An operator of work-class ROVs needs a hydraulic hard-line cutter for its own rental fleet. Cables, ropes, umbilicals and small stainless tubes foul subsea structures and must be parted where they lie. Their ends are out of reach, so the tool has to come onto a line from the side. One manipulator arm holds and aims it while the pilot watches by camera.

The tool works in sea water, greased between dives, and is serviced on deck. The ROV supplies mineral oil through two hoses with 1/8 NPT male ends. Its valve, relief valve and pressure compensation are already there. The tool carries no electrics.

Cost matters moderately. A failed cut costs ship time, but tools do get lost. The maker is a general machine and welding shop. It has no deep-hole drilling, and the volume pays for no patterns or dies.

| Need | Target or limit |
|---|---|
| Soft line, cable, umbilical | up to 38 mm |
| Stainless tube | up to 38 x 2.5 mm |
| Steel wire rope | up to about 20 mm |
| Force at the cutting edge | at least 140 kN |
| Supply | 207 bar, 10 L/min |
| Full cutting stroke | 6 s at most |
| Mass in air, without hoses | 42 kg at most |
| Length, with grip and hose fittings | 750 mm at most |
| Width, with grip | 450 mm at most |
| Manipulator grip | ISO 13628-8 round bar, 19 mm, at least 80 mm straight; holds the tool level in air |
| Renewing the moving edge | on deck, hand tools, no oil seal opened |
| Volume | 20 a year |

## Design

## What the tube asks

The stainless tube sets the force, unless wire rope asks more. Its section is π x 35.5 x 2.5 = 279 mm². At about 480 MPa in shear that is 134 kN if it all parts at once, which agrees with the 140 kN asked. The structure must also survive a stall at full pressure, and a return stroke with scrap jammed behind the blade.

## An open hook, not a gate

A closed frame with a gate would load both sides evenly. It also needs a second motion to open, close and latch it, with only one arm present. I choose an open hook. The arm drops it over the line and a blade crosses the throat. The price is a hook that bends open under load, so its back must be deep.

The throat is 51 mm high with a 25.5 mm radius, and the mouth is about 44 mm at its narrowest.

## One cylinder, sized from both sides

A cylinder in line with the blade needs no linkage. Seals and track are taken to cost 5% of the thrust.

| Bore, mm | Force at edge, kN | 100 mm stroke, s |
|---|---|---|
| 90 | 125 | 3.8 |
| **100** | **154** | **4.7** |
| 125 | 241 | 7.4 |

Of these, only 100 mm meets both force and time. Two 75 mm pistons in tandem would match it, but add at least 150 mm. That puts the rear fitting near the 750 mm limit and adds a bulkhead with seals.

The edge starts 98 mm from the throat's front wall, so a 100 mm stroke carries it 2 mm past. Full thrust is 20.7 x 7,854 = 163 kN. With a 35 mm rod the return pull is 143 kN.

## Getting 163 kN from hook back to barrel

The jaw is 45 mm thick and 74.5 mm deep above the throat. As a curved beam it sees about 470 MPa. The line bears near the rim on the blade's side, up to 22.5 mm off the jaw's mid-plane, and that adds up to 146 MPa. The total is about 615 MPa, roughly half the yield of 450 HB wear steel.

Bolting the jaw to one side of the nose would put the bolts in single shear: 163,000 / (2 x 252) = 323 MPa. Instead, jaw and side plate straddle a 47 mm tongue on the barrel. Two fit bolts then work in double shear at 162 MPa, if the sides share evenly. Two 16 mm shear dowels hand the side plate its half at about 205 MPa. The jaw's step stands 0.5 mm clear of the tongue, so the bolts alone locate the head.

Barrel and nose are one piece of aluminium. The same shape in steel would add about 15 kg and break the mass limit. A thin steel tube would be light, but needs a joined nose in the load path and protection from rust. The 21.5 mm wall sees 60 MPa of hoop stress, and leaves 4.8 mm under the rear pair of blind saddle-screw holes.

## Keeping the blade against the hook

A shear cut fails if the blade is pushed off the fixed edge. The blade is 12.8 mm thick in a 13 mm track, between the jaw's ground face and the rails' lips.

The mouth interrupts the lower track for 55 mm. The blade therefore has full-thickness runners 76 mm long. The lower nose reaches the tip block at 55 mm of stroke, and the edge meets a 38 mm line at 60. The heel is still in the lower rail past 65. The track's floor falls away on both sides of the gap, so a drooping nose rides in.

## Push on a face, pull on a pin

The blade's tang bears on the floor of the rod's slot: 163,000 / (35 x 10.5) = 444 MPa. A 20 mm pin in a loose 20.5 mm hole carries only the return. At full stroke the pin stands in the side plate's notch. With one circlip out, an M6 screw draws it and the blade slides out forward.

## Return oil without a deep hole

The top port opens into a turned recess round the gland. Oil passes two 6 mm holes in the gland's neck and runs along the rod to the piston. The rear port sits in the cap. Both ports take adapters to the given 1/8 NPT hose ends. The front hose rises and bends aft; the rear one leaves along the axis.

## A handle that stays inside the width

A handle standing straight out would make the tool 484 mm wide. Swung 45 degrees aft, it makes 389 mm. A bent D-loop on a 22 mm stem is welded to a half-shell saddle, with an acetal liner between saddle and barrel.

## Materials and processes

Twenty a year means stock material and standard cutters.

| Pieces | Material | Process and what it asks |
|---|---|---|
| Barrel, rear cap | aluminium 6061-T6 | turned, the barrel also milled; hard anodised; the barrel's roots rounded |
| Gland | stainless 316 | turned; grooves in one chucking |
| Rod bush | phosphor bronze | turned, pressed in |
| Piston | 42CrMo4 | turned from quenched and tempered bar |
| Rod, blade pin, head bolts, shear dowels | stainless 420 | turned, rod and bolt heads also milled, hardened, ground |
| Blade | tool steel O1 | milled soft, hardened to 56 HRC, ground |
| Jaw | wear steel 450 HB | plasma-cut, milled past the heated edge, ground |
| Side plate | stainless 420 | plasma-cut, milled, reamed |
| Rails, tip block | stainless 420 | milled, hardened in the rebate, ground |
| Saddle, rims, gusset | stainless 316 | laser-cut; saddle rolled; welded |
| Stem, loop | stainless 316 | sawn and milled; bent; welded |
| Liner | acetal | laser-cut, formed hot |

Seals, screws, nuts, washers, circlips, small dowels, fittings, hoses and a zinc anode are bought.

## Building it and opening it again

1. Screw the sealed gland into the barrel.
2. Push the rod in from the front, threaded end first, so its slotted clevis passes no seal.
3. Screw the piston on from the rear while the tongue's window holds the clevis. Add lock nut and cap.
4. Pin the blade, then add jaw, rails, tip block and side plate. Tighten the head nuts to 160 N m.
5. Add anode, liner, welded handle and hoses. Bleed, proof-test and cut a sample.

## Check against the brief

| Target | Verdict |
|---|---|
| Soft line to 38 mm | Fits the mouth; clean cutting to be tested |
| Tube 38 x 2.5 | 154 kN against 134; to be tested |
| Wire rope, about 20 mm | Not shown: a steel-cored rope of 1,770 MPa breaks at about 252 kN, and 0.6 of that in shear is 151 against 154. To be tested; if it doesn't part, the bore must grow |
| 140 kN at edge | Cylinder gives 154 if the loss is 5%, which is to be measured; the tongue is to be tested |
| 207 bar, 10 L/min | Barrel wall 60 MPa, 69 with a shut return, and about 180 beside the rear saddle-screw holes, against a yield of 276; cap thread to be proof-tested; the hoses are rated at 210 bar, which leaves almost no margin, and a shut return raises the front one to 207 x 7,854 / 6,892 = 236 bar, over its rating and close to people on deck. Before release both must be 345 bar hoses, like their fittings; the front bend may have to widen |
| Stroke in 6 s | Met: 4.7 s |
| 42 kg | Met: planned at 34 kg; the pieces add up to about 37, or 38 with a thicker stem |
| 750 mm long | Met: 650 mm |
| 450 mm wide | Met: 389 mm |
| 19 mm grip bar | Missed by 1 mm: 20 mm stock; try it in the jaws. Before release the loop must be bent from 19 mm bar |
| 80 mm straight | Met: 94 mm |
| Held level in air | Met: 366 N x 0.47 m on two bar halves gives 109 MPa, and the stem's outer end sees about the same; half of yield. A 19 mm bar sees about 130 MPa, still under 60% |
| Edge renewal | Met: run the blade out on the ROV's oil, shut that off, then circlip, pin, blade |
| 20 a year | Met: no dies or patterns |
| Moderate cost | Not costed; the pieces must be priced before release |

The model does not have the changes due before release yet: it still has the 210 bar hoses, the 20 mm loop and the 22 mm stem.

Weak spots, of which I accept only the fixed edge; the others stay open:

- **Grip.** The stem yields at about 1,045 mm³ x 230 MPa / 0.32 m = 0.75 kN on the bar. The standard's handle load is 2.2 kN. Before release the stem must grow to 35 mm, which yields at 4,209 mm³ x 230 MPa / 0.32 m = 3.0 kN; loop, welds and saddle must be worked out for the standard's load too.
- **Tongue.** Mean bearing under the bolts is 96 MPa, but I expect local yielding at the holes' edges and at the root radius. Peak stress and fatigue must be worked out at both before the test; if they are too high, the tongue and its radius must grow.
- **Jammed return.** The pin reaches up to 870 MPa in bending. The tang averages 422 MPa beside its hole, with a much higher peak at the edge, in hard steel. That peak must be worked out before release, and the tang tempered softer if it would crack.
- **Fixed edge.** It is the jaw's own rim. Dressing it wears the throat, and in the end the jaw is replaced.
- **Corrosion.** The hardened steels rely on grease and the anode. The liner stops chafing but does not insulate, because screws bridge it. Zinc can also crack hard, tightened bolts by hydrogen, so their hardness and the anode's life must be settled before release.

design.py (build123d, millimetres) builds the pieces and their assembly, and ends with product, the parts list, where each made piece names the folder of its shop programs. Its other words: bodies: what moves as one, the first standing still; joins: how the copies of a body hold; joints: a tree, each at 0 in the pose drawn; flexible: thin and springy; stops: copies that meet at the end of a range; order: each copy with the way it comes from, and how far; show: about six seconds of the product at work; stands: false if it is held, hung or bolted down; mounted: what a wall, door or bench holds; in_place: wound, tied or threaded where it sits; yearly: how many are made in a year; spec: the ratings, loads, sizes and flows of such a product; drives: what moves each axis; tools: tool points with their payload. Part 1 of 2:

FILE: design.py
"""ROV for 38 mm line: a double-acting cylinder drives a crescent blade across the throat of an open hook.

The cylinder's axis is X, with zero at the barrel's shoulder. Turned pieces are built about X. Jaw, plates, rails and
blade are built flat: x along the cylinder, y up from its axis, z from their far face.
"""
from math import cos, pi, radians, sin, sqrt, tan

from build123d import *


# ---- Rating
LINE_D = 38
PRESSURE = 207  # bar, as a two-port hot stab gives it
FLOW = 10  # litres a minute
BORE = 100
STROKE = 100  # takes the edge 2 past the throat
ROD_D = 35
EFFICIENCY = 0.95  # what seals, track and back pressure leave of the thrust

# ---- Shop standards
LEAD_IN = 0.5
CHAMFER = 1
SEAL_LEAD_L, SEAL_LEAD_H = 2.5, 1  # the cone that a seal rides over
DRILL_POINT = 140
REAM_STOCK = 0.3
DOWEL_FIT = 0.03  # reamers so much under size grip a dowel, so much over let it slip
SPIGOT_PLAY = 0.06
PATTERN_PLAY = 0.08  # on pins that share one pattern of reamed holes, so that pieces made apart go together
RELIEF_W, RELIEF_H = 3, 0.5  # run-out of an inside thread

# ---- Barrel
BARREL_D, BARREL_L = 143, 265
TONGUE_L, TONGUE_W = 50, 47
TONGUE_ROOT_R = 3  # blends the flats into the shoulder, behind jaw and side plate
OPENING_D, OPENING_CHAMFER = 51, 2.5  # lets the gland through the tongue
WINDOW_H, WINDOW_R = 37, 6.5  # room for the rod's clevis, through both flats
ROD_WAY_D = 40
BORE_FLOOR = 106
FLOOR_R = 1.5  # blends the bore into its floor; the piston's chamfer clears it
GALLERY_D, GALLERY_X = 56, 17  # a turned recess round the gland, into which the top port opens
PORT_X, PORT_SPOT = 21, 0.8
# Ports: SAE J1926-1 size 6, 9/16-18 UNF O-ring boss with its 12 degree seat
PORT_THREAD, PORT_PITCH, PORT_THREAD_L = 14.29, 1.411, 12.7
PORT_DRILL, PORT_DRILL_L = 12.9, 15.5
PORT_SEAT_D, PORT_SEAT_L, PORT_SEAT_ANGLE = 15.7, 2.5, 12
PORT_SEAT_FOOT = PORT_SEAT_D - 2 * PORT_SEAT_L * tan(radians(PORT_SEAT_ANGLE))
PORT_SPOT_D, PORT_WAY_D = 21, 6
PORT_WAY_L = (BARREL_D - GALLERY_D) / 2
# A zinc anode on a bare spot face on the far side wastes in place of barrel and head
ANODE_X, ANODE_D, ANODE_H, ANODE_SEAT_D, ANODE_SEAT_Y = 35, 40, 12, 42, 68
ANODE_SCREW_D, ANODE_SCREW_PITCH, ANODE_SCREW_L, ANODE_SCREW_HEAD, ANODE_SCREW_KEY = 6, 1, 20, 10, 5
ANODE_HOLE, ANODE_COUNTERBORE, ANODE_WEB, ANODE_THREAD_L = 6.6, 11, 6, 16

# ---- Gland: its O-ring is on the sea side, and its thread lies in the oil
GLAND_THREAD, GLAND_PITCH, GLAND_THREAD_X = 48, 1.5, 68
GLAND_D, GLAND_L, GLAND_BORE = 49, 84, 35.3
GLAND_MOUTH_D = 39
GLAND_RING_X = 10
GLAND_NECK_D, GLAND_NECK_L = 45.5, 8
OIL_HOLE_D, OIL_HOLE_X = 6, GLAND_THREAD_X - GLAND_NECK_L / 2  # through the neck, from the gallery to the rod side
ROD_GROOVE_D = 43  # ISO 5597 housing, 35 x 43
WIPER_X, WIPER_W = 4, 4
CUP_X, CUP_W = 19, 6.3
KEY_SLOT_W, KEY_SLOT_H = 6, 3
BUSH_D, BUSH_L, BUSH_PRESS = 39, 30, 0.08  # ISO 4379, 35 x 39 x 30
BUSH_X = 29
BUSH_BORE = ROD_D + 0.06  # closes to the rod's size when pressed in
CORD, RING_GROOVE_W, RING_GROOVE_H, BACKUP_W = 3, 5.5, 2.3, 1.4  # static seals of gland and cap

# ---- Piston
PISTON_D, PISTON_L = 99.4, 30
PISTON_X = BORE_FLOOR + STROKE
DISH_D, DISH_H = 88, 2  # lets oil under the piston when it has landed
SEAL_GROOVE_D, SEAL_W, SEAL_T, EXPANDER_CORD = 84.5, 6.3, 3.3, 5.3  # ISO 7425-1 housing for a 100 bore
WEAR_GROOVE_D, WEAR_W, WEAR_EDGE = 97, 5.6, 3  # for guide tape 1.5 x 5.4
WEAR_XS = [WEAR_EDGE, PISTON_L - WEAR_EDGE - WEAR_W]
SEAL_X = (PISTON_L - SEAL_W) / 2
SPANNER_D, SPANNER_DEPTH, SPANNER_PCD = 8, 8, 70

# ---- Rod
ROD_TIP, SLOT_FLOOR, SLOT_W = -64, -20, 13
CLEVIS_D, CLEVIS_W, CLEVIS_H, CLEVIS_REAR, CLEVIS_BLEND = 54, 45, 35, -6, 2  # turned, then flatted on four sides
ROD_LEAD_L, ROD_LEAD_H = 2, 0.5  # the rod passes wiper and U-cup from the front, this cone first
ROD_PLAY = 0.06
ROD_SHOULDER = PISTON_X + DISH_H
LAND_D, LAND_L = 25, 10
LAND_CORD, LAND_GROOVE_X, LAND_GROOVE_W, LAND_GROOVE_D = 2, 4, 2.65, 22
ROD_THREAD, ROD_PITCH, ROD_NECK_D, SPIGOT_L = 24, 1.5, 21.8, 41
# The pin slips in between two circlips. At full stroke it stands in the side plate's notch: with the near circlip out,
# a screw in its end draws it, and the blade slides out forward
PIN_X, PIN_D, PIN_L, PIN_PLAY = -45, 20, 38, 0.05
PULLER_D, PULLER_PITCH, PULLER_L = 6, 1, 8
CLIP_GROOVE_D, CLIP_GROOVE_W, CLIP_T, CLIP_BORE, CLIP_GAP = 21, 1.1, 1, 16.4, 5  # DIN 472, for a 20 bore
CLIP_Y = PIN_L / 2 + 0.1
NUT_AF, NUT_H = 36, 12

# ---- Rear cap
CAP_X = PISTON_X + PISTON_L
CAP_SPIGOT_L, CAP_L, CAP_RING_X = 12, 35, 2.5
CAP_THREAD, CAP_PITCH = 110, 2
CAP_SEAT = CAP_X + CAP_SPIGOT_L
CAP_RELIEF_W, CAP_RELIEF_R = 2 * CAP_PITCH, 1.5  # the barrel's thread runs out in a rounded relief
CAP_BOSS_D, CAP_BOSS_L = 106, CAP_X + CAP_L - BARREL_L
CAP_DISH_H, NUT_ROOM_D, NUT_ROOM_L = 1, 45, 15

# ---- Head
HEAD_HALF = 70  # side plate and rails reach so far above and below the axis
HEAD_REAR = -3
CHANNEL_W, CHANNEL_HALF, LIP_H = 13, 38, 10  # the blade's track
LIP_EDGE = CHANNEL_HALF - LIP_H
MOUTH_X, MOUTH_LEAN = -108, 32  # foot of the mouth's rear wall, and its angle from upright
JAW_T, JAW_FRONT, JAW_TOP = 45, -279, 100
JAW_BROW_Y, JAW_CROWN_FRONT, JAW_CROWN_REAR, JAW_TAIL_Y = 56, -231, -105, 78
JAW_FAR = CHANNEL_W / 2 + JAW_T
TAIL_T = JAW_FAR - TONGUE_W / 2
THROAT_X, THROAT_R, THROAT_REAR, THROAT_BLEND = -177, 25.5, -142, 40
HOOK_TIP = -183
STEP_X = -TONGUE_L - 0.5  # the step's wall stands clear of the tongue's end
TROUGH_W = CLEVIS_H + 1  # the clevis runs in it, level with the step
PLATE_T, FINGER_FRONT, FINGER_CHAMFER = 19, -254, 12
NOTCH_X, NOTCH_R = -134, 12
RAIL_T = (TONGUE_W + CHANNEL_W) / 2
UPPER_RAIL_REAR = -63
LOWER_RAIL_REAR = -52
TIP_BLOCK_L = 84
STEP_R, REBATE_R = 1, 0.5  # roots of the jaw's step and of the track
LIP_RUN_OUT = 0.2  # the lip is ground so much deeper than that root
ENTRY_L, ENTRY_ANGLE = 5, 22  # the track's floor falls away on both sides of the mouth

# ---- Blade
BLADE_T, BLADE_H = 12.8, 75.7
HORN_X, EDGE_X, EDGE_R = -128, -104.5, 40
EDGE_CENTRE = EDGE_X - EDGE_R
EDGE_T, EDGE_ANGLE, BEVEL_ANGLE = 3, 60, 45
BLADE_REAR, TANG_H, TANG_R, TANG_HOLE = -52, 47, 6.5, 20.5
# The bevels end at the lips' edges. Under the lips the horns are runners of full thickness, which bridge the mouth
RUNNER_R = 4
SCOOP_L, SCOOP_H = 9, 5.5  # runs on from the crescent to a blunt nose
RAMP_L, RAMP_H = 5, 1.5  # lead-in on a runner's outer edge, half as large at its heel
TAPER_L, TAPER_ANGLE = 2, 30  # lead-in on both faces of noses, heels and tang
TAPER_H = TAPER_L * tan(radians(TAPER_ANGLE))

# ---- Fasteners: thread, pitch, clearance hole, head, key
BOLT_AF, BOLT_HEAD_H = 27, 11.5
WASHER_D, WASHER_BORE, WASHER_T, WASHER_GAP = 32, 19.5, 4.8, 1.5
# The head bolts are fit bolts in double shear: their shanks fill reamed holes in side plate, tongue and jaw
BOLT_D, BOLT_PITCH, BOLT_L, BOLT_NECK_D = 16, 2, 122, 13.4
SHANK_D, SHANK_IN_JAW = 18, 25
SHANK_L = WASHER_T + PLATE_T + TONGUE_W + SHANK_IN_JAW
BOLT_NECK_L = 2 * BOLT_PITCH
HEAD_NUT_AF, HEAD_NUT_H, NUT_WASHER_D, NUT_WASHER_BORE, NUT_WASHER_T = 24, 14.8, 30, 17, 3  # on the far side
BIG_D, BIG_PITCH, BIG_HOLE, BIG_HEAD, BIG_KEY = 16, 2, 16.5, 30, 10
SMALL_D, SMALL_PITCH, SMALL_HOLE, SMALL_HEAD, SMALL_KEY = 10, 1.5, 10.5, 20, 6
FLAT_SCREW_L, HEAD_RIM, BIG_THREAD_L, SMALL_THREAD_L = 70, 0.5, 38, 26
CAP_SCREW_L, CAP_SCREW_HEAD, CAP_SCREW_KEY = 35, 24, 14
COUNTERBORE_D, COUNTERBORE_H, COUNTERBORE_R = 26, 13, 0.5
JAW_THREAD_L = 25
BOLT_X, BOLT_SPACING = -25, 76
SCREW_Y, SMALL_Y = 54, -47
BOLTS = [(BOLT_X, side * BOLT_SPACING / 2) for side in (1, -1)]
UPPER_SCREWS = [(-227, SCREW_Y), (-89, SCREW_Y)]
LOWER_SCREWS = [(-109, SMALL_Y), (-71, SMALL_Y)]
TIP_SCREWS = [(-247, -SCREW_Y), (-203, -SCREW_Y)]
# A stepped dowel through each rail hands the side plate its share of the thrust
SHEAR_D, SHEAR_IN_JAW, SHEAR_IN_PLATE = 16, 20, 13
SHEAR_L = SHEAR_IN_JAW + RAIL_T + SHEAR_IN_PLATE
UPPER_SHEAR, LOWER_SHEAR = (-116, SCREW_Y), (-90, -SCREW_Y)
SHEAR_DOWELS = [UPPER_SHEAR, LOWER_SHEAR]
SHANK_DRILL, SHEAR_DRILL = SHANK_D - 0.25, SHEAR_D - 0.25
# Small dowels clock the rails, and set the tip block
DOWEL_D, DOWEL_L, DOWEL_IN_JAW = 8, 20, 11
UPPER_DOWELS = [(-200, SCREW_Y)]
LOWER_DOWELS = [(-60, -62)]
TIP_DOWELS = [(-230, -62), (-220, -46)]
RAIL_DOWELS = UPPER_DOWELS + LOWER_DOWELS + TIP_DOWELS
DOWEL_ROOM = 1  # under the free end

# ---- Saddle and handle
SADDLE_X, SADDLE_L, SADDLE_T, SADDLE_EDGE_R = 159, 182, 6, 3
LINER_T, LINER_LAP, RIM_T, RIM_H = 3, 3, 3, 10
SADDLE_RI = BARREL_D / 2 + LINER_T
SADDLE_RO = SADDLE_RI + SADDLE_T
# Four screws on the far side, in blind holes that stop short of the bore
SADDLE_SCREW_D, SADDLE_SCREW_PITCH, SADDLE_SCREW_L, SADDLE_SCREW_HEAD, SADDLE_SCREW_KEY = 8, 1.25, 20, 17.92, 5
SADDLE_HOLE, SADDLE_THREAD_L, SADDLE_SPACING, SADDLE_SCREW_ANGLE = 9, 13, 140, 30
SADDLE_SCREWS = [(along * SADDLE_SPACING / 2, side * SADDLE_SCREW_ANGLE) for along in (-1, 1) for side in (1, -1)]
STEM_X, STEM_SWING, STEM_L = 134, 45, 179
STEM_D = 22
GRIP_D = 20  # stock bar for the 19 mm manipulator grip of ISO 13628-8
LEG_ANGLE, LEG_L, SIDE_L, LOOP_R, LEG_SEAT = 55, 64, 78, 20, 10.5
GUSSET_L, GUSSET_T, GUSSET_CLIP = 55, 6, 6
AXIS_Z = SADDLE_RI + RIM_H

# ---- Hoses and fittings
ADAPTER_AF, ADAPTER_H, ADAPTER_STUD_L, ADAPTER_NECK_D = 19, 9, 10, 12.2
NPT_D, NPT_PITCH, NPT_L = 10.29, 0.941, 7  # 1/8 NPT, whose taper seals, is drawn straight
HOSE_END_AF, HOSE_END_HEX_H, FERRULE_D, FERRULE_L = 16, 7, 14.5, 22
HOSE_D, HOSE_BORE, HOSE_GRIP, FITTING_BORE = 12.7, 6.4, 20, 4.5
HOSE_BEND_R, HOSE_SWING, FRONT_HOSE_RUN, REAR_HOSE_RUN = 40, 8, 217, 205
PORT_RING_BORE, PORT_CORD = 12, 2

UP = (Align.CENTER, Align.CENTER, Align.MIN)
DOWN = (Align.CENTER, Align.CENTER, Align.MAX)


def point_length(d):
    """Length of a drill's point."""
    return d / 2 / tan(radians(DRILL_POINT / 2))


def pilot_depth(pitch, thread_l):
    """Full-diameter depth of the drilling under a blind thread."""
    return thread_l + 2 * pitch


def mouth_x(y):
    """The mouth's leaning rear wall at height y."""
    return MOUTH_X - (y + HEAD_HALF) * tan(radians(MOUTH_LEAN))


def mouth_y(x):
    """The height at which that wall reaches x."""
    return (MOUTH_X - x) / tan(radians(MOUTH_LEAN)) - HEAD_HALF


def drilling(*steps, lead_in=LEAD_IN, pointed=True):
    """The room of a blind hole below z = 0: steps of (diameter, depth), a chamfered mouth and the drill's point."""
    mouth = steps[0][0] / 2
    section, top = [(0, 0), (mouth + lead_in, 0)], lead_in
    for d, depth in steps:
        section += [(d / 2, -top), (d / 2, -depth)]
        top = depth
    section.append((0, -top - point_length(steps[-1][0]) * pointed))
    with BuildPart() as hole:
        with BuildSketch(Plane.XZ):
            Polygon(*dict.fromkeys(section), align=None)
        revolve(axis=Axis.Z)
    return hole.part


def tapped_hole(d, pitch, thread_l):
    return drilling((d, thread_l), (d - pitch, pilot_depth(pitch, thread_l)))


def dowel_hole(d, fit, depth):
    return drilling((d + fit, depth), (d - REAM_STOCK, depth + DOWEL_ROOM))


def shear_hole(depth):
    return drilling((SHEAR_D, depth), (SHEAR_DRILL, depth + DOWEL_ROOM), pointed=False)


def port_hole(depth):
    """SAE J1926-1 port below its spot face, and the oil way on to depth."""
    bore = drilling((PORT_THREAD, PORT_THREAD_L), (PORT_DRILL, PORT_DRILL_L), (PORT_WAY_D, depth), lead_in=0)
    with BuildPart() as port:
        with BuildSketch(Plane.XZ):
            Polygon((0, 0), (PORT_SEAT_D / 2, 0), (PORT_SEAT_FOOT / 2, -PORT_SEAT_L), (0, -PORT_SEAT_L - PORT_SEAT_FOOT / 2), align=None)
        revolve(axis=Axis.Z)
        add(bore)
    return port.part


def groove(x, width, d_from, d_to):
    """Section of a ring groove, for a half section in XY."""
    return [(x, d_from / 2), (x + width, d_from / 2), (x + width, d_to / 2), (x, d_to / 2)]


def on_saddle(x, angle, radius):
    """A place on the far side, angle above the level, with z pointing outward."""
    return Pos(x, 0, 0) * Rot(angle - 90, 0, 0) * Pos(0, 0, radius)


# ======== Cylinder
def make_barrel():
    """Barrel and nose in one. The nose is flatted to a tongue that jaw and side plate straddle."""
    outer, relief = BARREL_D / 2, CAP_THREAD / 2 + RELIEF_H
    saddle_hole = tapped_hole(SADDLE_SCREW_D, SADDLE_SCREW_PITCH, SADDLE_THREAD_L)
    anode_hole = tapped_hole(ANODE_SCREW_D, ANODE_SCREW_PITCH, ANODE_THREAD_L)
    port = port_hole(PORT_WAY_L)
    with BuildPart() as barrel:
        with BuildSketch() as section:
            Polygon((-TONGUE_L, outer), (-TONGUE_L, OPENING_D / 2 + OPENING_CHAMFER), (-TONGUE_L + OPENING_CHAMFER, OPENING_D / 2),
                    (0, OPENING_D / 2), (SEAL_LEAD_L, GLAND_D / 2), (GALLERY_X, GLAND_D / 2), (GALLERY_X, GALLERY_D / 2),
                    (GLAND_THREAD_X, GALLERY_D / 2), (GLAND_THREAD_X, GLAND_D / 2), (GLAND_THREAD_X + LEAD_IN, GLAND_THREAD / 2),
                    (GLAND_L, GLAND_THREAD / 2), (GLAND_L, ROD_WAY_D / 2), (BORE_FLOOR, ROD_WAY_D / 2), (BORE_FLOOR, BORE / 2),
                    (CAP_SEAT - SEAL_LEAD_L, BORE / 2), (CAP_SEAT, BORE / 2 + SEAL_LEAD_H),
                    (CAP_SEAT, relief - CAP_RELIEF_R), (CAP_SEAT + CAP_RELIEF_R, CAP_THREAD / 2),
                    (BARREL_L - LEAD_IN, CAP_THREAD / 2), (BARREL_L, CAP_THREAD / 2 + LEAD_IN), (BARREL_L, outer), align=None)
            fillet(corner_at(section, BORE_FLOOR, BORE / 2), FLOOR_R)
            Polygon(*groove(GLAND_L - RELIEF_W, RELIEF_W, GLAND_THREAD - CHAMFER, GLAND_THREAD + 2 * RELIEF_H), align=None, mode=Mode.SUBTRACT)
            with Locations((CAP_SEAT, relief)):
                RectangleRounded(CAP_RELIEF_W, CAP_RELIEF_W, CAP_RELIEF_R, align=(Align.MIN, Align.MAX), mode=Mode.SUBTRACT)
        revolve(axis=Axis.X)
        # Flats of the tongue, and the windows in them
        with BuildSketch():
            with Locations(*[(-TONGUE_L, side * (TONGUE_W / 2 + outer / 2)) for side in (1, -1)]):
                RectangleRounded(2 * TONGUE_L, outer, TONGUE_ROOT_R)
        extrude(amount=outer, both=True, mode=Mode.SUBTRACT)
        with Locations(Pos(-TONGUE_L, TONGUE_W / 2, 0) * Rot(0, 0, 45)):  # clears the root of the jaw's step
            Box(STEP_R * sqrt(2), STEP_R * sqrt(2), BARREL_D, mode=Mode.SUBTRACT)
        with BuildSketch(Plane.XZ):
            with Locations((-TONGUE_L, 0)):
                RectangleRounded(2 * TONGUE_L, WINDOW_H, WINDOW_R)
        extrude(amount=TONGUE_W, both=True, mode=Mode.SUBTRACT)
        with Locations(*[Pos(x, side * TONGUE_W / 2, z) * Rot(-90 * side, 0, 0) for x, z in BOLTS for side in (1, -1)]):
            CounterSinkHole(SHANK_D / 2, SHANK_D / 2 + LEAD_IN, TONGUE_W / 2, 90)
        # Return port
        with Locations((PORT_X, 0, outer - PORT_SPOT)):
            Cylinder(PORT_SPOT_D / 2, 2 * PORT_SPOT, align=UP, mode=Mode.SUBTRACT)
            add(port, mode=Mode.SUBTRACT)
        # Seats of anode and saddle
        with Locations(on_saddle(ANODE_X, 0, ANODE_SEAT_Y)):
            Cylinder(ANODE_SEAT_D / 2, ANODE_H, align=UP, mode=Mode.SUBTRACT)
            add(anode_hole, mode=Mode.SUBTRACT)
        with Locations(*[on_saddle(SADDLE_X + x, angle, outer) for x, angle in SADDLE_SCREWS]):
            add(saddle_hole, mode=Mode.SUBTRACT)
    return barrel.part


def make_gland():
    """Seal cartridge, screwed into the nose until its tail bottoms. Return oil runs along its outside and in through its neck."""
    thread, spigot, bush_end = GLAND_THREAD / 2, (GLAND_D - SPIGOT_PLAY) / 2, BUSH_X + BUSH_L
    with BuildPart() as gland:
        with BuildSketch():
            Polygon((0, GLAND_MOUTH_D / 2 + LEAD_IN), (LEAD_IN, GLAND_MOUTH_D / 2), (WIPER_X + WIPER_W, GLAND_MOUTH_D / 2),
                    (WIPER_X + WIPER_W, GLAND_BORE / 2), (BUSH_X, GLAND_BORE / 2), (BUSH_X, BUSH_D / 2), (bush_end, BUSH_D / 2),
                    (bush_end + CHAMFER, ROD_WAY_D / 2), (GLAND_L, ROD_WAY_D / 2), (GLAND_L, thread - CHAMFER), (GLAND_L - CHAMFER, thread),
                    (CUP_X + CHAMFER, thread), (CUP_X, spigot), (LEAD_IN, spigot), (0, spigot - LEAD_IN), align=None)
            for x, width, d_from, d_to in ((WIPER_X, WIPER_W, ROD_D, ROD_GROOVE_D), (CUP_X, CUP_W, ROD_D, ROD_GROOVE_D),
                                           (GLAND_RING_X, RING_GROOVE_W, GLAND_D - 2 * RING_GROOVE_H, GLAND_D),
                                           (GLAND_THREAD_X - GLAND_NECK_L, GLAND_NECK_L, GLAND_NECK_D, GLAND_D)):
                Polygon(*groove(x, width, d_from, d_to), align=None, mode=Mode.SUBTRACT)
        revolve(axis=Axis.X)
        with Locations((OIL_HOLE_X, 0, 0)):
            Hole(OIL_HOLE_D / 2)
        # Cross slot for a tube key
        Box(2 * KEY_SLOT_H, 2 * GLAND_D, KEY_SLOT_W, mode=Mode.SUBTRACT)
    return gland.part


def make_rod_bush():
    with BuildPart() as bush:
        with BuildSketch() as section:
            Polygon(*groove(0, BUSH_L, BUSH_BORE, BUSH_D + BUSH_PRESS), align=None)
            chamfer(section.vertices(), LEAD_IN)
        revolve(axis=Axis.X)
    return bush.part


def make_rod():
    """Rod and clevis in one. The slot's floor pushes the blade, the pin draws it back, and the shoulder takes the piston's thrust."""
    body, land, thread, clevis = (ROD_D - ROD_PLAY) / 2, (LAND_D - SPIGOT_PLAY) / 2, ROD_THREAD / 2, CLEVIS_D / 2
    land_end, end = ROD_SHOULDER + LAND_L, ROD_SHOULDER + SPIGOT_L
    with BuildPart() as rod:
        with BuildSketch():
            Polygon((ROD_TIP, 0), (end, 0), (end, thread - CHAMFER), (end - CHAMFER, thread), (land_end, thread),
                    (land_end - LEAD_IN, land), (ROD_SHOULDER, land), (ROD_SHOULDER, body - ROD_LEAD_H), (ROD_SHOULDER - ROD_LEAD_L, body),
                    (CLEVIS_REAR + CLEVIS_BLEND, body), (CLEVIS_REAR, body + CLEVIS_BLEND), (CLEVIS_REAR, clevis),
                    (ROD_TIP + CHAMFER, clevis), (ROD_TIP, clevis - CHAMFER), align=None)
            Polygon(*groove(land_end, RELIEF_W, ROD_NECK_D, LAND_D), align=None, mode=Mode.SUBTRACT)
            Polygon(*groove(ROD_SHOULDER + LAND_GROOVE_X, LAND_GROOVE_W, LAND_GROOVE_D, LAND_D), align=None, mode=Mode.SUBTRACT)
        revolve(axis=Axis.X)
        # Flats and slot of the clevis
        Box(2 * end, CLEVIS_W, CLEVIS_H, mode=Mode.INTERSECT)
        with Locations((ROD_TIP, 0, 0)):
            Box(2 * (SLOT_FLOOR - ROD_TIP), SLOT_W, CLEVIS_D, mode=Mode.SUBTRACT)
        # Pin hole and circlip grooves
        for side in (1, -1):
            with Locations(Pos(PIN_X, 0, 0) * Rot(90 * side, 0, 0)):
                with Locations((0, 0, CLEVIS_W / 2)):
                    CounterSinkHole(PIN_D / 2, PIN_D / 2 + LEAD_IN, CLEVIS_W / 2, 90)
                with Locations((0, 0, CLIP_Y)):
                    Cylinder(CLIP_GROOVE_D / 2, CLIP_GROOVE_W, align=UP, mode=Mode.SUBTRACT)
    return rod.part


def make_piston():
    outer, thread_start = PISTON_D / 2, DISH_H + LAND_L + RELIEF_W
    spanner_hole = drilling((SPANNER_D, SPANNER_DEPTH))
    with BuildPart() as piston:
        with BuildSketch():
            Polygon((0, DISH_D / 2), (DISH_H, DISH_D / 2 - DISH_H), (DISH_H, LAND_D / 2 + LEAD_IN), (DISH_H + 3 * LEAD_IN, LAND_D / 2),
                    (thread_start, LAND_D / 2), (thread_start, ROD_THREAD / 2), (PISTON_L, ROD_THREAD / 2),
                    (PISTON_L, outer - CHAMFER), (PISTON_L - CHAMFER, outer), (FLOOR_R, outer), (0, outer - FLOOR_R), align=None)
            Polygon(*groove(SEAL_X, SEAL_W, SEAL_GROOVE_D, BORE), align=None, mode=Mode.SUBTRACT)
            for x in WEAR_XS:
                Polygon(*groove(x, WEAR_W, WEAR_GROOVE_D, BORE), align=None, mode=Mode.SUBTRACT)
        revolve(axis=Axis.X)
        with Locations(Plane.YZ.offset(PISTON_L)):
            with PolarLocations(SPANNER_PCD / 2, 2):
                add(spanner_hole, mode=Mode.SUBTRACT)
    return piston.part


def make_rear_cap():
    """Screws in against the barrel's step, and carries the cutting port."""
    spigot, thread, boss = (BORE - SPIGOT_PLAY) / 2, CAP_THREAD / 2, CAP_BOSS_D / 2
    spanner_hole, port = drilling((SPANNER_D, SPANNER_DEPTH)), port_hole(CAP_L - NUT_ROOM_L)
    with BuildPart() as cap:
        with BuildSketch():
            Polygon((NUT_ROOM_L, 0), (NUT_ROOM_L, NUT_ROOM_D / 2), (CAP_DISH_H, NUT_ROOM_D / 2), (CAP_DISH_H, DISH_D / 2 - CAP_DISH_H),
                    (0, DISH_D / 2), (0, spigot - LEAD_IN), (LEAD_IN, spigot), (CAP_SPIGOT_L, spigot),
                    (CAP_SPIGOT_L, thread - CAP_PITCH / 2), (CAP_SPIGOT_L + CAP_PITCH / 2, thread),
                    (CAP_L - CAP_BOSS_L, thread), (CAP_L - CAP_BOSS_L + thread - boss, boss), (CAP_L - CHAMFER, boss),
                    (CAP_L, boss - CHAMFER), (CAP_L, 0), align=None)
            Polygon(*groove(CAP_RING_X, RING_GROOVE_W, BORE - 2 * RING_GROOVE_H, BORE), align=None, mode=Mode.SUBTRACT)
        revolve(axis=Axis.X)
        with Locations(Plane.YZ.offset(CAP_L)):
            add(port, mode=Mode.SUBTRACT)
            with PolarLocations(SPANNER_PCD / 2, 2):
                add(spanner_hole, mode=Mode.SUBTRACT)
    return cap.part


# ======== Head
def corner_at(sketch, x, y):
    return sketch.vertices().sort_by_distance((x, y, 0))[0]


def jaw_outline():
    hook_y = -sqrt(THROAT_R**2 - (HOOK_TIP - THROAT_X) ** 2)
    with BuildSketch() as outline:
        with BuildLine():
            Polyline((THROAT_X, THROAT_R), (THROAT_REAR, THROAT_R), (THROAT_REAR, mouth_y(THROAT_REAR)), (MOUTH_X, -HEAD_HALF),
                     (HEAD_REAR, -HEAD_HALF), (HEAD_REAR, JAW_TAIL_Y), (JAW_CROWN_REAR, JAW_TOP), (JAW_CROWN_FRONT, JAW_TOP),
                     (JAW_FRONT, JAW_BROW_Y), (JAW_FRONT, -HEAD_HALF), (HOOK_TIP, -HEAD_HALF), (HOOK_TIP, hook_y))
            ThreePointArc((HOOK_TIP, hook_y), (THROAT_X - THROAT_R, 0), (THROAT_X, THROAT_R))
        make_face()
        fillet(corner_at(outline, THROAT_REAR, THROAT_R), THROAT_R)
        fillet(corner_at(outline, THROAT_REAR, mouth_y(THROAT_REAR)), THROAT_BLEND)
    return outline.sketch


def make_jaw():
    """The hook. The rim of its throat on the blade's side is the fixed shear edge, and is sharpened by dressing the throat's wall."""
    outline = jaw_outline()
    big_thread, small_thread = tapped_hole(BIG_D, BIG_PITCH, JAW_THREAD_L), tapped_hole(SMALL_D, SMALL_PITCH, JAW_THREAD_L)
    rail_dowel, shear_dowel = dowel_hole(DOWEL_D, -DOWEL_FIT, DOWEL_IN_JAW), shear_hole(SHEAR_IN_JAW)
    with BuildPart() as jaw:
        extrude(outline, amount=JAW_T, dir=(0, 0, 1))
        # Step for the tongue, and trough for the clevis
        with BuildSketch(Plane.XZ):
            with Locations((0, TAIL_T)):
                RectangleRounded(-2 * STEP_X, JAW_T, STEP_R, align=(Align.CENTER, Align.MIN))
        extrude(amount=JAW_TOP, both=True, mode=Mode.SUBTRACT)
        with BuildSketch(Plane.YZ):
            with Locations((0, TAIL_T)):
                RectangleRounded(TROUGH_W, JAW_T, STEP_R, align=(Align.CENTER, Align.MIN))
        extrude(amount=THROAT_X, mode=Mode.SUBTRACT)
        with Locations((0, 0, JAW_T)):
            with Locations(*UPPER_SCREWS, *TIP_SCREWS):
                add(big_thread, mode=Mode.SUBTRACT)
            with Locations(*LOWER_SCREWS):
                add(small_thread, mode=Mode.SUBTRACT)
            with Locations(*RAIL_DOWELS):
                add(rail_dowel, mode=Mode.SUBTRACT)
            with Locations(*SHEAR_DOWELS):
                add(shear_dowel, mode=Mode.SUBTRACT)
        with Locations(*[(x, y, TAIL_T) for x, y in BOLTS]):
            CounterSinkHole(SHANK_D / 2, SHANK_D / 2 + LEAD_IN, counter_sink_angle=90)
    return jaw.part


def side_plate_outline():
    with BuildSketch() as outline:
        Polygon((FINGER_FRONT, LIP_EDGE), (NOTCH_X, LIP_EDGE), (NOTCH_X, mouth_y(NOTCH_X)), (MOUTH_X, -HEAD_HALF),
                (HEAD_REAR, -HEAD_HALF), (HEAD_REAR, HEAD_HALF), (FINGER_FRONT, HEAD_HALF), align=None)
        fillet(corner_at(outline, NOTCH_X, LIP_EDGE), NOTCH_R)
        chamfer(corner_at(outline, FINGER_FRONT, HEAD_HALF), FINGER_CHAMFER)
    return outline.sketch


def make_side_plate():
    outline, shear_dowel = side_plate_outline(), shear_hole(SHEAR_IN_PLATE + DOWEL_ROOM)
    with BuildPart() as plate:
        extrude(outline, amount=PLATE_T)
        with Locations((0, 0, PLATE_T)):
            with Locations(*UPPER_SCREWS):
                CounterSinkHole(BIG_HOLE / 2, BIG_HEAD / 2 + HEAD_RIM, counter_sink_angle=90)
            with Locations(*LOWER_SCREWS):
                CounterSinkHole(SMALL_HOLE / 2, SMALL_HEAD / 2 + HEAD_RIM, counter_sink_angle=90)
        with Locations(*[Pos(x, y, z) * Rot(turn, 0, 0) for x, y in BOLTS for z, turn in ((PLATE_T, 0), (0, 180))]):
            CounterSinkHole(SHANK_D / 2, SHANK_D / 2 + LEAD_IN, PLATE_T / 2, 90)
        with Locations(*[Pos(x, y) * Rot(180, 0, 0) for x, y in SHEAR_DOWELS]):
            add(shear_dowel, mode=Mode.SUBTRACT)
    return plate.part


def upper_rail_outline():
    with BuildSketch() as outline:
        Polygon((FINGER_FRONT, LIP_EDGE), (UPPER_RAIL_REAR, LIP_EDGE), (UPPER_RAIL_REAR, HEAD_HALF), (FINGER_FRONT, HEAD_HALF), align=None)
        chamfer(corner_at(outline, FINGER_FRONT, HEAD_HALF), FINGER_CHAMFER)
    return outline.sketch


def lower_rail_outline():
    with BuildSketch() as outline:
        Polygon((MOUTH_X, -HEAD_HALF), (LOWER_RAIL_REAR, -HEAD_HALF), (LOWER_RAIL_REAR, -LIP_EDGE), (mouth_x(-LIP_EDGE), -LIP_EDGE), align=None)
    return outline.sketch


def tip_block_outline():
    with BuildSketch() as outline:
        with Locations((HOOK_TIP, -HEAD_HALF)):
            Rectangle(TIP_BLOCK_L, HEAD_HALF - LIP_EDGE, align=(Align.MAX, Align.MIN))
    return outline.sketch


# Where the lower track's floor begins to fall, and the way along X in which it falls
LOWER_ENTRY, TIP_ENTRY = (mouth_x(-CHANNEL_HALF) + ENTRY_L, -1), (HOOK_TIP - ENTRY_L, 1)


def guide(outline, screws, screw_hole, dowels, shear=None, entry=None):
    """One length of the blade's track: a bar with a rebate on the jaw's side, two screw holes and two dowel holes."""
    dowel, root = dowel_hole(DOWEL_D, DOWEL_FIT, DOWEL_L - DOWEL_IN_JAW + DOWEL_ROOM), CHANNEL_W - LIP_RUN_OUT
    with BuildPart() as bar:
        extrude(outline, amount=RAIL_T)
        with BuildSketch():
            Rectangle(-2 * JAW_FRONT, 2 * CHANNEL_HALF)
            if entry:
                x, way = entry
                with Locations((x, -CHANNEL_HALF)):
                    Polygon((0, 0), (way * LIP_H, -LIP_H * tan(radians(ENTRY_ANGLE))), (way * LIP_H, 0), align=None)
        extrude(amount=root, dir=(0, 0, 1), mode=Mode.SUBTRACT)
        roots = bar.edges().filter_by_position(Axis.Z, root, root).filter_by(lambda edge: abs(edge.center().Y) > CHANNEL_HALF - REBATE_R)
        fillet(roots, REBATE_R)
        Box(-2 * JAW_FRONT, 2 * (CHANNEL_HALF - REBATE_R), 2 * CHANNEL_W, mode=Mode.SUBTRACT)
        for points, d in ((screws, screw_hole), ([shear] if shear else [], SHEAR_D)):
            for x, y in points:
                with Locations(Pos(x, y) * Rot(180, 0, 0)):
                    CounterSinkHole(d / 2, d / 2 + LEAD_IN, counter_sink_angle=90)
        with Locations(*[Pos(x, y) * Rot(180, 0, 0) for x, y in dowels]):
            add(dowel, mode=Mode.SUBTRACT)
    return bar.part


def make_upper_rail():
    return guide(upper_rail_outline(), UPPER_SCREWS, BIG_HOLE, UPPER_DOWELS, UPPER_SHEAR)


def make_lower_rail():
    return guide(lower_rail_outline(), LOWER_SCREWS, SMALL_HOLE, LOWER_DOWELS, LOWER_SHEAR, LOWER_ENTRY)


def make_tip_block():
    """Takes the blade's lower runner beyond the mouth before the lower rail lets it go, and keeps it against the jaw."""
    bar = guide(tip_block_outline(), TIP_SCREWS, BIG_HOLE, TIP_DOWELS, entry=TIP_ENTRY)
    with BuildPart() as block:
        add(bar)
        with Locations(*[(x, y, RAIL_T) for x, y in TIP_SCREWS]):
            CounterBoreHole(BIG_HOLE / 2, COUNTERBORE_D / 2, COUNTERBORE_H)
        seats = block.faces().filter_by(Plane.XY).filter_by_position(Axis.Z, RAIL_T - COUNTERBORE_H, RAIL_T - CHAMFER)
        fillet([edge for seat in seats for edge in seat.outer_wire().edges()], COUNTERBORE_R)
    return block.part


def blade_outline():
    """Runners, heels and tang, with a plain notch where the crescent is cut."""
    edge = BLADE_H / 2
    half = [(HORN_X + SCOOP_L, LIP_EDGE), (HORN_X, LIP_EDGE + SCOOP_H), (HORN_X, edge - RAMP_H), (HORN_X + RAMP_L, edge),
            (BLADE_REAR - RAMP_L / 2, edge), (BLADE_REAR, edge - RAMP_H / 2), (BLADE_REAR, TANG_H / 2), (SLOT_FLOOR, TANG_H / 2)]
    with BuildSketch() as outline:
        Polygon(*[(x, -y) for x, y in half], *half[::-1], align=None)
        fillet([corner_at(outline, BLADE_REAR, side * TANG_H / 2) for side in (1, -1)], TANG_R)
    return outline.sketch


HEEL_R = EDGE_R + EDGE_T / tan(radians(EDGE_ANGLE))  # where the ground edge meets the milled bevel


def bevel_radius(angle, z):
    return HEEL_R + (z - EDGE_T) / tan(radians(angle))


BEVEL_R = bevel_radius(BEVEL_ANGLE, BLADE_T)


def bevel_room(angle):
    """What one bevel takes from the blade: a cone about the edge's centre, between the runners and blended into them."""
    low, high = -RUNNER_R, BLADE_T + RUNNER_R
    with BuildPart() as room:
        with Locations(Pos(EDGE_CENTRE, 0, low) * Rot(0, 0, 90)):
            Cone(bevel_radius(angle, low), bevel_radius(angle, high), high - low, align=UP)
        with Locations((EDGE_CENTRE, 0, 0)):
            Box(2 * BEVEL_R, 2 * LIP_EDGE, 4 * high, align=(Align.MIN, Align.CENTER, Align.CENTER), mode=Mode.INTERSECT)
        fillet(room.edges().filter_by(GeomType.HYPERBOLA).filter_by(lambda edge: edge.center().X > HORN_X), RUNNER_R)
    return room.part


def make_blade():
    """Crescent shear blade between two runners, flat toward the jaw and bevelled twice on the other face."""
    outline, bevels = blade_outline(), [bevel_room(EDGE_ANGLE), bevel_room(BEVEL_ANGLE)]
    with BuildPart() as blade:
        extrude(outline, amount=BLADE_T, dir=(0, 0, 1))
        for end in (0, -1):
            face = blade.faces().sort_by(Axis.Z)[end]
            chamfer([edge for edge in face.edges() if edge.center().X > BLADE_REAR - LEAD_IN], TAPER_L, TAPER_H, reference=face)
        with BuildSketch(Plane.XZ):
            with Locations((HORN_X, 0), (HORN_X, BLADE_T)):
                Polygon((TAPER_L, 0), (0, TAPER_H), (-TAPER_L, 0), (0, -TAPER_H), align=None)
        extrude(amount=BLADE_H, both=True, mode=Mode.SUBTRACT)
        for bevel in bevels:
            add(bevel, mode=Mode.SUBTRACT)
        with Locations(*[Pos(HORN_X, side * BLADE_H / 2, BLADE_T) * Rot(45, 0, 0) for side in (1, -1)]):  # clears the roots of the track
            Box(2 * (SLOT_FLOOR - HORN_X), CHAMFER * sqrt(2), CHAMFER * sqrt(2), mode=Mode.SUBTRACT)
        with Locations((PIN_X, 0, BLADE_T), Pos(PIN_X, 0, 0) * Rot(180, 0, 0)):
            CounterSinkHole(TANG_HOLE / 2, TANG_HOLE / 2 + LEAD_IN, BLADE_T / 2, 90)
    return blade.part


# ======== Saddle and handle
def make_saddle():
    with BuildPart() as saddle:
        with BuildSketch(Plane.YZ) as section:
            Circle(SADDLE_RO)
            Circle(SADDLE_RI, mode=Mode.SUBTRACT)
            split(bisect_by=Plane.YZ)
            fillet([corner_at(section, 0, side * SADDLE_RO) for side in (1, -1)], SADDLE_EDGE_R)
        extrude(amount=SADDLE_L / 2, both=True)
        with Locations(*[on_saddle(x, angle, SADDLE_RO) for x, angle in SADDLE_SCREWS]):
            CounterSinkHole(SADDLE_HOLE / 2, SADDLE_SCREW_HEAD / 2, 2 * SADDLE_T, 90)
    return saddle.part


def make_liner():
    """Keeps the saddle from chafing through the anodising, and stands out past both its long edges."""
    with BuildPart() as liner:
        with BuildSketch(Plane.YZ):
            Circle(SADDLE_RI)
            Circle(BARREL_D / 2, mode=Mode.SUBTRACT)
            split(bisect_by=Plane.YZ)
            with GridLocations(0, BARREL_D + LINER_T, 1, 2):
                Rectangle(LINER_LAP, LINER_T, align=(Align.MAX, Align.CENTER))
        extrude(amount=SADDLE_L / 2, both=True)
        with Locations(*[on_saddle(x, angle, SADDLE_RI) for x, angle in SADDLE_SCREWS]):
            Hole(SADDLE_HOLE / 2, 2 * LINER_T)
    return liner.part


def make_saddle_rim():
    with BuildPart() as rim:
        with BuildSketch():
            Circle(SADDLE_RI + RIM_H)
            Circle(SADDLE_RI, mode=Mode.SUBTRACT)
            split(bisect_by=Plane.YZ)
        extrude(amount=RIM_T)
    return rim.part


def make_stem():
    """Mitred to the saddle at one end; at the other a wedge whose faces take the loop's legs."""
    wedge = STEM_D * tan(radians(LEG_ANGLE))
    with BuildPart() as stem:
        with BuildSketch(Plane.YZ.offset(-STEM_D)):
            Circle(STEM_D / 2)
        extrude(amount=STEM_L + STEM_D)
        split(bisect_by=Plane((0, 0, 0), z_dir=(sin(radians(STEM_SWING)), cos(radians(STEM_SWING)), 0)))
        with BuildSketch(Plane.XZ):
            Polygon((STEM_L, 0), (STEM_L - wedge, -STEM_D), (STEM_L + wedge, 0), (STEM_L - wedge, STEM_D), align=None)
        extrude(amount=STEM_D, both=True, mode=Mode.SUBTRACT)
    return stem.part


LEG_WAY = Vector(cos(radians(LEG_ANGLE)), 0, sin(radians(LEG_ANGLE)))
LEG_FOOT = Vector(-LEG_WAY.Z, 0, LEG_WAY.X) * LEG_SEAT  # from the tip of the stem's wedge
KNEE_CUT = LOOP_R * tan(radians(LEG_ANGLE / 2))
KNEE = LEG_FOOT + LEG_WAY * (LEG_L + KNEE_CUT)


def make_loop_half():
    """Half of the D that the manipulator grips: leg, side and half of the grip bar. The two are butt-welded and dressed flush."""
    bar_x = KNEE.X + KNEE_CUT + SIDE_L + LOOP_R
    with BuildPart() as loop:
        with BuildLine(Plane.XZ):
            FilletPolyline((LEG_FOOT.X, LEG_FOOT.Z), (KNEE.X, KNEE.Z), (bar_x, KNEE.Z), (bar_x, 0), radius=LOOP_R)
        with BuildSketch(Plane(LEG_FOOT, z_dir=LEG_WAY)):
            Circle(GRIP_D / 2)
        sweep()
    return loop.part


def make_gusset():
    with BuildPart() as gusset:
        with BuildSketch():
            Polygon((GUSSET_CLIP, 0), (GUSSET_L, 0), (GUSSET_L, GUSSET_L), (GUSSET_CLIP, GUSSET_CLIP), align=None)
        extrude(amount=GUSSET_T)
    return gusset.part


# ======== Fasteners, seals and fittings
def hexagon(across_flats, height):
    """A hexagon standing on z = 0, its corners turned off at 30 degrees."""
    flat, corner = across_flats / 2, across_flats / sqrt(3)
    drop = (corner - flat) * tan(radians(30))
    with BuildPart() as body:
        with BuildSketch():
            RegularPolygon(corner, 6)
        extrude(amount=height)
        with BuildSketch(Plane.XZ):
            Polygon((0, 0), (flat, 0), (2 * corner - flat, 2 * drop), (2 * corner - flat, height - 2 * drop), (flat, height), (0, height), align=None)
        revolve(axis=Axis.Z, mode=Mode.INTERSECT)
    return body.part


def make_head_bolt():
    """Fit bolt, whose shank ends just inside the jaw's far face."""
    head = hexagon(BOLT_AF, BOLT_HEAD_H)
    shank, neck, thread = (SHANK_D - PATTERN_PLAY) / 2, BOLT_NECK_D / 2, BOLT_D / 2
    with BuildPart() as bolt:
        with BuildSketch(Plane.XZ):
            Polygon((0, 0), (0, -BOLT_L), (thread - CHAMFER, -BOLT_L), (thread, CHAMFER - BOLT_L), (thread, -SHANK_L - BOLT_NECK_L),
                    (neck, -SHANK_L - BOLT_NECK_L), (neck, -SHANK_L), (thread, -SHANK_L), (shank, CHAMFER - SHANK_L), (shank, 0), align=None)
        revolve(axis=Axis.Z)
        add(head)
    return bolt.part


def make_lock_washer():
    with BuildPart() as washer:
        Cylinder(WASHER_D / 2, WASHER_T, align=UP)
        Hole(WASHER_BORE / 2)
        Box(WASHER_D, WASHER_GAP, WASHER_T, align=(Align.MIN, Align.CENTER, Align.MIN), mode=Mode.SUBTRACT)
    return washer.part


def countersunk_screw(d, length, head, rim, key):
    with BuildPart() as screw:
        with BuildSketch(Plane.XZ):
            Polygon(*dict.fromkeys([(0, 0), (0, -length), (d / 2 - CHAMFER, -length), (d / 2, CHAMFER - length),
                                    (d / 2, -rim - (head - d) / 2), (head / 2, -rim), (head / 2, 0)]), align=None)
        revolve(axis=Axis.Z)
        with BuildSketch():
            RegularPolygon(key / 2, 6, major_radius=False)
        extrude(amount=-0.6 * key, mode=Mode.SUBTRACT)
    return screw.part


def make_upper_screw():
    return countersunk_screw(BIG_D, FLAT_SCREW_L, BIG_HEAD, HEAD_RIM, BIG_KEY)


def make_lower_screw():
    return countersunk_screw(SMALL_D, FLAT_SCREW_L, SMALL_HEAD, HEAD_RIM, SMALL_KEY)


def make_saddle_screw():
    return countersunk_screw(SADDLE_SCREW_D, SADDLE_SCREW_L, SADDLE_SCREW_HEAD, 0, SADDLE_SCREW_KEY)


def cap_screw(d, length, head, key):
    with BuildPart() as screw:
        Cylinder(head / 2, d, align=UP)
        Cylinder(d / 2, length, align=DOWN)
        chamfer([screw.edges().sort_by(Axis.Z)[end] for end in (0, -1)], d / 10)
        with BuildSketch(Plane.XY.offset(d)):
            RegularPolygon(key / 2, 6, major_radius=False)
        extrude(amount=-d / 2, mode=Mode.SUBTRACT)
    return screw.part


def make_tip_screw():
    return cap_screw(BIG_D, CAP_SCREW_L, CAP_SCREW_HEAD, CAP_SCREW_KEY)


def make_anode_screw():
    return cap_screw(ANODE_SCREW_D, ANODE_SCREW_L, ANODE_SCREW_HEAD, ANODE_SCREW_KEY)


def make_anode():
    with BuildPart() as anode:
        Cylinder(ANODE_D / 2, ANODE_H, align=UP)
        fillet(anode.edges().sort_by(Axis.Z)[-1], ANODE_H / 3)
        with Locations((0, 0, ANODE_H)):
            CounterBoreHole(ANODE_HOLE / 2, ANODE_COUNTERBORE / 2, ANODE_H - ANODE_WEB)
    return anode.part


# Lengths of the shear dowel, as (from, to, diameter): tight in the jaw, close in the rail, easy in the side plate
SHEAR_SEATS = [(0, SHEAR_IN_JAW, SHEAR_D + DOWEL_FIT), (SHEAR_IN_JAW, SHEAR_L - SHEAR_IN_PLATE, SHEAR_D - DOWEL_FIT),
               (SHEAR_L - SHEAR_IN_PLATE, SHEAR_L, SHEAR_D - PATTERN_PLAY)]


def make_shear_dowel():
    with BuildPart() as dowel:
        for start, end, d in SHEAR_SEATS:
            with Locations((0, 0, start)):
                Cylinder(d / 2, end - start, align=UP)
        chamfer([dowel.edges().sort_by(Axis.Z)[end] for end in (0, -1)], CHAMFER)
    return dowel.part


def make_rail_dowel():
    with BuildPart() as dowel:
        Cylinder(DOWEL_D / 2, DOWEL_L, align=UP)
        chamfer(dowel.edges().filter_by(GeomType.CIRCLE), DOWEL_D / 10)
    return dowel.part


def make_blade_pin():
    puller = tapped_hole(PULLER_D, PULLER_PITCH, PULLER_L)
    with BuildPart() as pin:
        Cylinder((PIN_D - PIN_PLAY) / 2, PIN_L, align=UP)
        chamfer(pin.edges().filter_by(GeomType.CIRCLE), LEAD_IN)
        with Locations((0, 0, PIN_L)):
            add(puller, mode=Mode.SUBTRACT)
    return pin.part


def nut(d, across_flats, height):
    body = hexagon(across_flats, height)
    with BuildPart() as hex_nut:
        add(body)
        Hole(d / 2)
    return hex_nut.part


def make_lock_nut():
    return nut(ROD_THREAD, NUT_AF, NUT_H)


def make_head_nut():
    return nut(BOLT_D, HEAD_NUT_AF, HEAD_NUT_H)


def o_ring(bore, cord):
    with BuildPart() as ring:
        Torus((bore + cord) / 2, cord / 2)
    return ring.part

def band(inside, outside, width, gap=0):
    """A plain ring on z = 0; with a gap it is split, and opens over its groove."""
    with BuildPart() as ring:
        Cylinder(outside / 2, width, align=UP)
        Hole(inside / 2)
        if gap:
            Box(outside, gap, width, align=(Align.MIN, Align.CENTER, Align.MIN), mode=Mode.SUBTRACT)
    return ring.part


GLAND_RING_BORE, CAP_RING_BORE, EXPANDER_BORE = 44, 95, 85
SPLIT_GAP, RING_END_PLAY, LIP_SQUEEZE = 0.5, 0.1, 0.4


def make_nut_washer():
    return band(NUT_WASHER_BORE, NUT_WASHER_D, NUT_WASHER_T)


def make_circlip():
    return band(CLIP_BORE, CLIP_GROOVE_D, CLIP_T, CLIP_GAP)


def make_gland_o_ring():
    return o_ring(GLAND_RING_BORE, CORD)


def make_cap_o_ring():
    return o_ring(CAP_RING_BORE, CORD)


def make_rod_o_ring():
    return o_ring(LAND_GROOVE_D, LAND_CORD)


def make_port_o_ring():
    return o_ring(PORT_RING_BORE, PORT_CORD)


def make_expander():
    return o_ring(EXPANDER_BORE, EXPANDER_CORD)


def make_gland_backup():
    return band(GLAND_D - 2 * RING_GROOVE_H, GLAND_D, BACKUP_W, SPLIT_GAP)


def make_cap_backup():
    return band(BORE - 2 * RING_GROOVE_H, BORE, BACKUP_W, SPLIT_GAP)


def make_piston_seal():
    return band(BORE - 2 * SEAL_T, BORE, SEAL_W - 2 * RING_END_PLAY)


def make_wear_ring():
    return band(WEAR_GROOVE_D, BORE - ROD_PLAY, WEAR_W - 2 * RING_END_PLAY, 4 * SPLIT_GAP)


def make_rod_seal():
    """U-cup, its heel on z = 0 and its lips toward the oil."""
    inner, outer, height = ROD_D / 2, ROD_GROOVE_D / 2, CUP_W - LEAD_IN
    middle = (inner + outer) / 2
    with BuildPart() as cup:
        with BuildSketch(Plane.XZ):
            Polygon((inner, 0), (outer, 0), (outer, height / 2), (outer + LIP_SQUEEZE, height - CHAMFER), (outer - LIP_SQUEEZE, height),
                    (middle + LEAD_IN, height), (middle, height / 2), (middle - LEAD_IN, height), (inner + LIP_SQUEEZE, height),
                    (inner - LIP_SQUEEZE, height - CHAMFER), (inner, height / 2), align=None)
        revolve(axis=Axis.Z)
    return cup.part


def make_wiper():
    """Double-lipped wiper: its outer lip scrapes the rod and holds the sea back."""
    inner, outer, neck = ROD_D / 2, ROD_GROOVE_D / 2, GLAND_MOUTH_D / 2 - RING_END_PLAY
    with BuildPart() as wiper:
        with BuildSketch(Plane.XZ):
            Polygon((inner - LIP_SQUEEZE, -KEY_SLOT_H), (inner + LEAD_IN, -KEY_SLOT_H), (neck, 0), (outer, 0), (outer + LIP_SQUEEZE, WIPER_W / 2),
                    (outer, WIPER_W), (inner - LIP_SQUEEZE, WIPER_W), (inner + LEAD_IN, CHAMFER), align=None)
        revolve(axis=Axis.Z)
    return wiper.part


def make_adapter():
    """Its face bears on z = 0, and the O-ring lies round its neck."""
    body = hexagon(ADAPTER_AF, ADAPTER_H - CHAMFER)
    with BuildPart() as adapter:
        with Locations((0, 0, CHAMFER)):
            add(body)
        Cylinder((ADAPTER_AF - LEAD_IN) / 2, CHAMFER, align=UP)
        Cylinder(ADAPTER_NECK_D / 2, PORT_SEAT_L, align=DOWN)
        with Locations((0, 0, -PORT_SEAT_L)):
            Cylinder(PORT_THREAD / 2, ADAPTER_STUD_L - PORT_SEAT_L, align=DOWN)
        with Locations((0, 0, ADAPTER_H)):
            CounterBoreHole(PORT_WAY_D / 2, NPT_D / 2, NPT_L + CHAMFER)
    return adapter.part


def make_hose_end():
    """Male stud, hexagon, and the ferrule and nipple between which the hose is crimped."""
    body, top = hexagon(HOSE_END_AF, HOSE_END_HEX_H), HOSE_END_HEX_H + FERRULE_L
    with BuildPart() as end:
        add(body)
        Cylinder(NPT_D / 2, NPT_L, align=DOWN)
        Cylinder(FERRULE_D / 2, top, align=UP)
        with BuildSketch(Plane.XY.offset(top)):
            Circle(HOSE_D / 2)
            Circle(HOSE_BORE / 2, mode=Mode.SUBTRACT)
        extrude(amount=-HOSE_GRIP, mode=Mode.SUBTRACT)
        Hole(FITTING_BORE / 2)
    return end.part


def make_front_hose():
    top = HOSE_GRIP + HOSE_BEND_R
    with BuildPart() as hose:
        with BuildLine(Plane.XZ):
            Line((0, 0), (0, HOSE_GRIP))
            RadiusArc((0, HOSE_GRIP), (HOSE_BEND_R, top), HOSE_BEND_R)
            Line((HOSE_BEND_R, top), (HOSE_BEND_R + FRONT_HOSE_RUN, top))
        with BuildSketch():
            Circle(HOSE_D / 2)
            Circle(HOSE_BORE / 2, mode=Mode.SUBTRACT)
        sweep()
    return hose.part


def make_rear_hose():
    return band(HOSE_BORE, HOSE_D, HOSE_GRIP + REAR_HOSE_RUN)


# ======== Places
def on_axis(x):
    return Pos(x, 0, AXIS_Z)


def round_axis(x):
    """For rings and nuts: their z points to the rear."""
    return on_axis(x) * Rot(0, 90, 0)


def flat_at(y, x=0, height=0):
    """For the head's flat pieces and their fasteners: their z points to the near side."""
    return Pos(x, y, AXIS_Z + height) * Rot(90, 0, 0)


PLATE_FACE = -TONGUE_W / 2 - PLATE_T
TOP_PORT = Pos(PORT_X, 0, AXIS_Z + BARREL_D / 2 - PORT_SPOT)
REAR_PORT = round_axis(CAP_X + CAP_L)
ANODE = on_axis(0) * on_saddle(ANODE_X, 0, ANODE_SEAT_Y)
HOSE_SEAT = Pos(0, 0, ADAPTER_H + HOSE_END_HEX_H + FERRULE_L - HOSE_GRIP)
FRONT_HOSE = TOP_PORT * HOSE_SEAT * Rot(0, 0, -HOSE_SWING)
HANDLE = Pos(STEM_X, SADDLE_RO, AXIS_Z) * Rot(0, 0, STEM_SWING)
RING_MIDDLE = (RING_GROOVE_W - BACKUP_W) / 2


def spot(place):
    return [round(v, 2) for v in place.position]


def copies(name, count):
    return [f"{name}-{n}" for n in range(1, count + 1)]


def thread(male, d, pitch, start, end, axis=Vector(0, 0, 1)):
    return {"male": male, "d": d, "pitch": pitch, "from": list(axis * start), "to": list(axis * end)}


ALONG = Vector(1, 0, 0)
FRONT, REAR, NEAR, FAR, ABOVE = [-1, 0, 0], [1, 0, 0], [0, -1, 0], [0, 1, 0], [0, 0, 1]
# 163 kN out, 154 of them at the edge, and 143 kN back. It is a cutter for cable, umbilical and stainless tube to 38 (wall 2.5),
# and takes steel wire rope to about 20
THRUST = round(PRESSURE / 10 * pi / 4 * BORE**2)
EDGE_FORCE = round(EFFICIENCY * THRUST)
PULL = round(PRESSURE / 10 * pi / 4 * (BORE**2 - ROD_D**2))
SPEED, RETURN_SPEED = (round(FLOW * 1e6 / 60 / (pi / 4 * square)) for square in (BORE**2, BORE**2 - ROD_D**2))
STAINLESS, HEAD_GREY, PALE, ORANGE = "stainless steel", "#909090 steel", "#f6f6f6 anodised aluminium", "#ff9408 paint"
NITRILE = {"material": "rubber NBR", "finish": "black rubber"}
HOSE = {"material": "TPU", "finish": "black rubber"}
AGED = "stainless steel 420"

product = {
    "name": f"ROV hydraulic hard-line cutter, {LINE_D} mm",
    "yearly": 20,
    "pieces": {
        "Barrel": {"folder": "barrel", "material": "aluminium 6061-T6", "finish": PALE,
                   "threads": [thread(False, GLAND_THREAD, GLAND_PITCH, GLAND_THREAD_X, GLAND_L - RELIEF_W, ALONG),
                               thread(False, CAP_THREAD, CAP_PITCH, CAP_SEAT + CAP_RELIEF_W, BARREL_L, ALONG)]},
        "Rear cap": {"folder": "rear_cap", "material": "aluminium 6061-T6", "finish": PALE,
                     "threads": [thread(True, CAP_THREAD, CAP_PITCH, CAP_SPIGOT_L, CAP_L - CAP_BOSS_L, ALONG)]},
        "Gland": {"folder": "gland", "material": "stainless steel 316", "finish": STAINLESS,
                  "threads": [thread(True, GLAND_THREAD, GLAND_PITCH, GLAND_THREAD_X, GLAND_L, ALONG)]},
        "Rod bush": {"folder": "rod_bush", "material": "phosphor bronze", "finish": "bronze"},
        "Rod": {"folder": "rod", "material": AGED, "finish": "polished steel",
                "threads": [thread(True, ROD_THREAD, ROD_PITCH, ROD_SHOULDER + LAND_L + RELIEF_W, ROD_SHOULDER + SPIGOT_L, ALONG)]},
        "Piston": {"folder": "piston", "material": "alloy steel 42CrMo4", "finish": "steel",
                   "threads": [thread(False, ROD_THREAD, ROD_PITCH, DISH_H + LAND_L + RELIEF_W, PISTON_L, ALONG)]},
        "Blade": {"folder": "blade", "material": "tool steel O1", "finish": ORANGE},
        "Jaw": {"folder": "jaw", "material": "wear steel 450 HB", "finish": HEAD_GREY},
        "Side plate": {"folder": "side_plate", "material": AGED, "finish": HEAD_GREY},
        # The three guides are wearing parts of plain 420, hardened in the track, and kept by grease and the anode
        "Upper rail": {"folder": "upper_rail", "material": "stainless steel 420", "finish": HEAD_GREY},
        "Lower rail": {"folder": "lower_rail", "material": "stainless steel 420", "finish": HEAD_GREY},
        "Tip block": {"folder": "tip_block", "material": "stainless steel 420", "finish": HEAD_GREY},
        "Saddle": {"folder": "saddle", "material": "stainless steel 316", "finish": HEAD_GREY},
        "Saddle rim": {"folder": "saddle_rim", "material": "stainless steel 316", "finish": HEAD_GREY},
        "Liner": {"folder": "liner", "material": "acetal (POM)", "finish": "black plastic"},
        "Gusset": {"folder": "gusset", "material": "stainless steel 316", "finish": HEAD_GREY},
        "Stem": {"folder": "stem", "material": "stainless steel 316", "finish": ORANGE},
        "Loop half": {"folder": "loop_half", "material": "stainless steel 316", "finish": ORANGE},
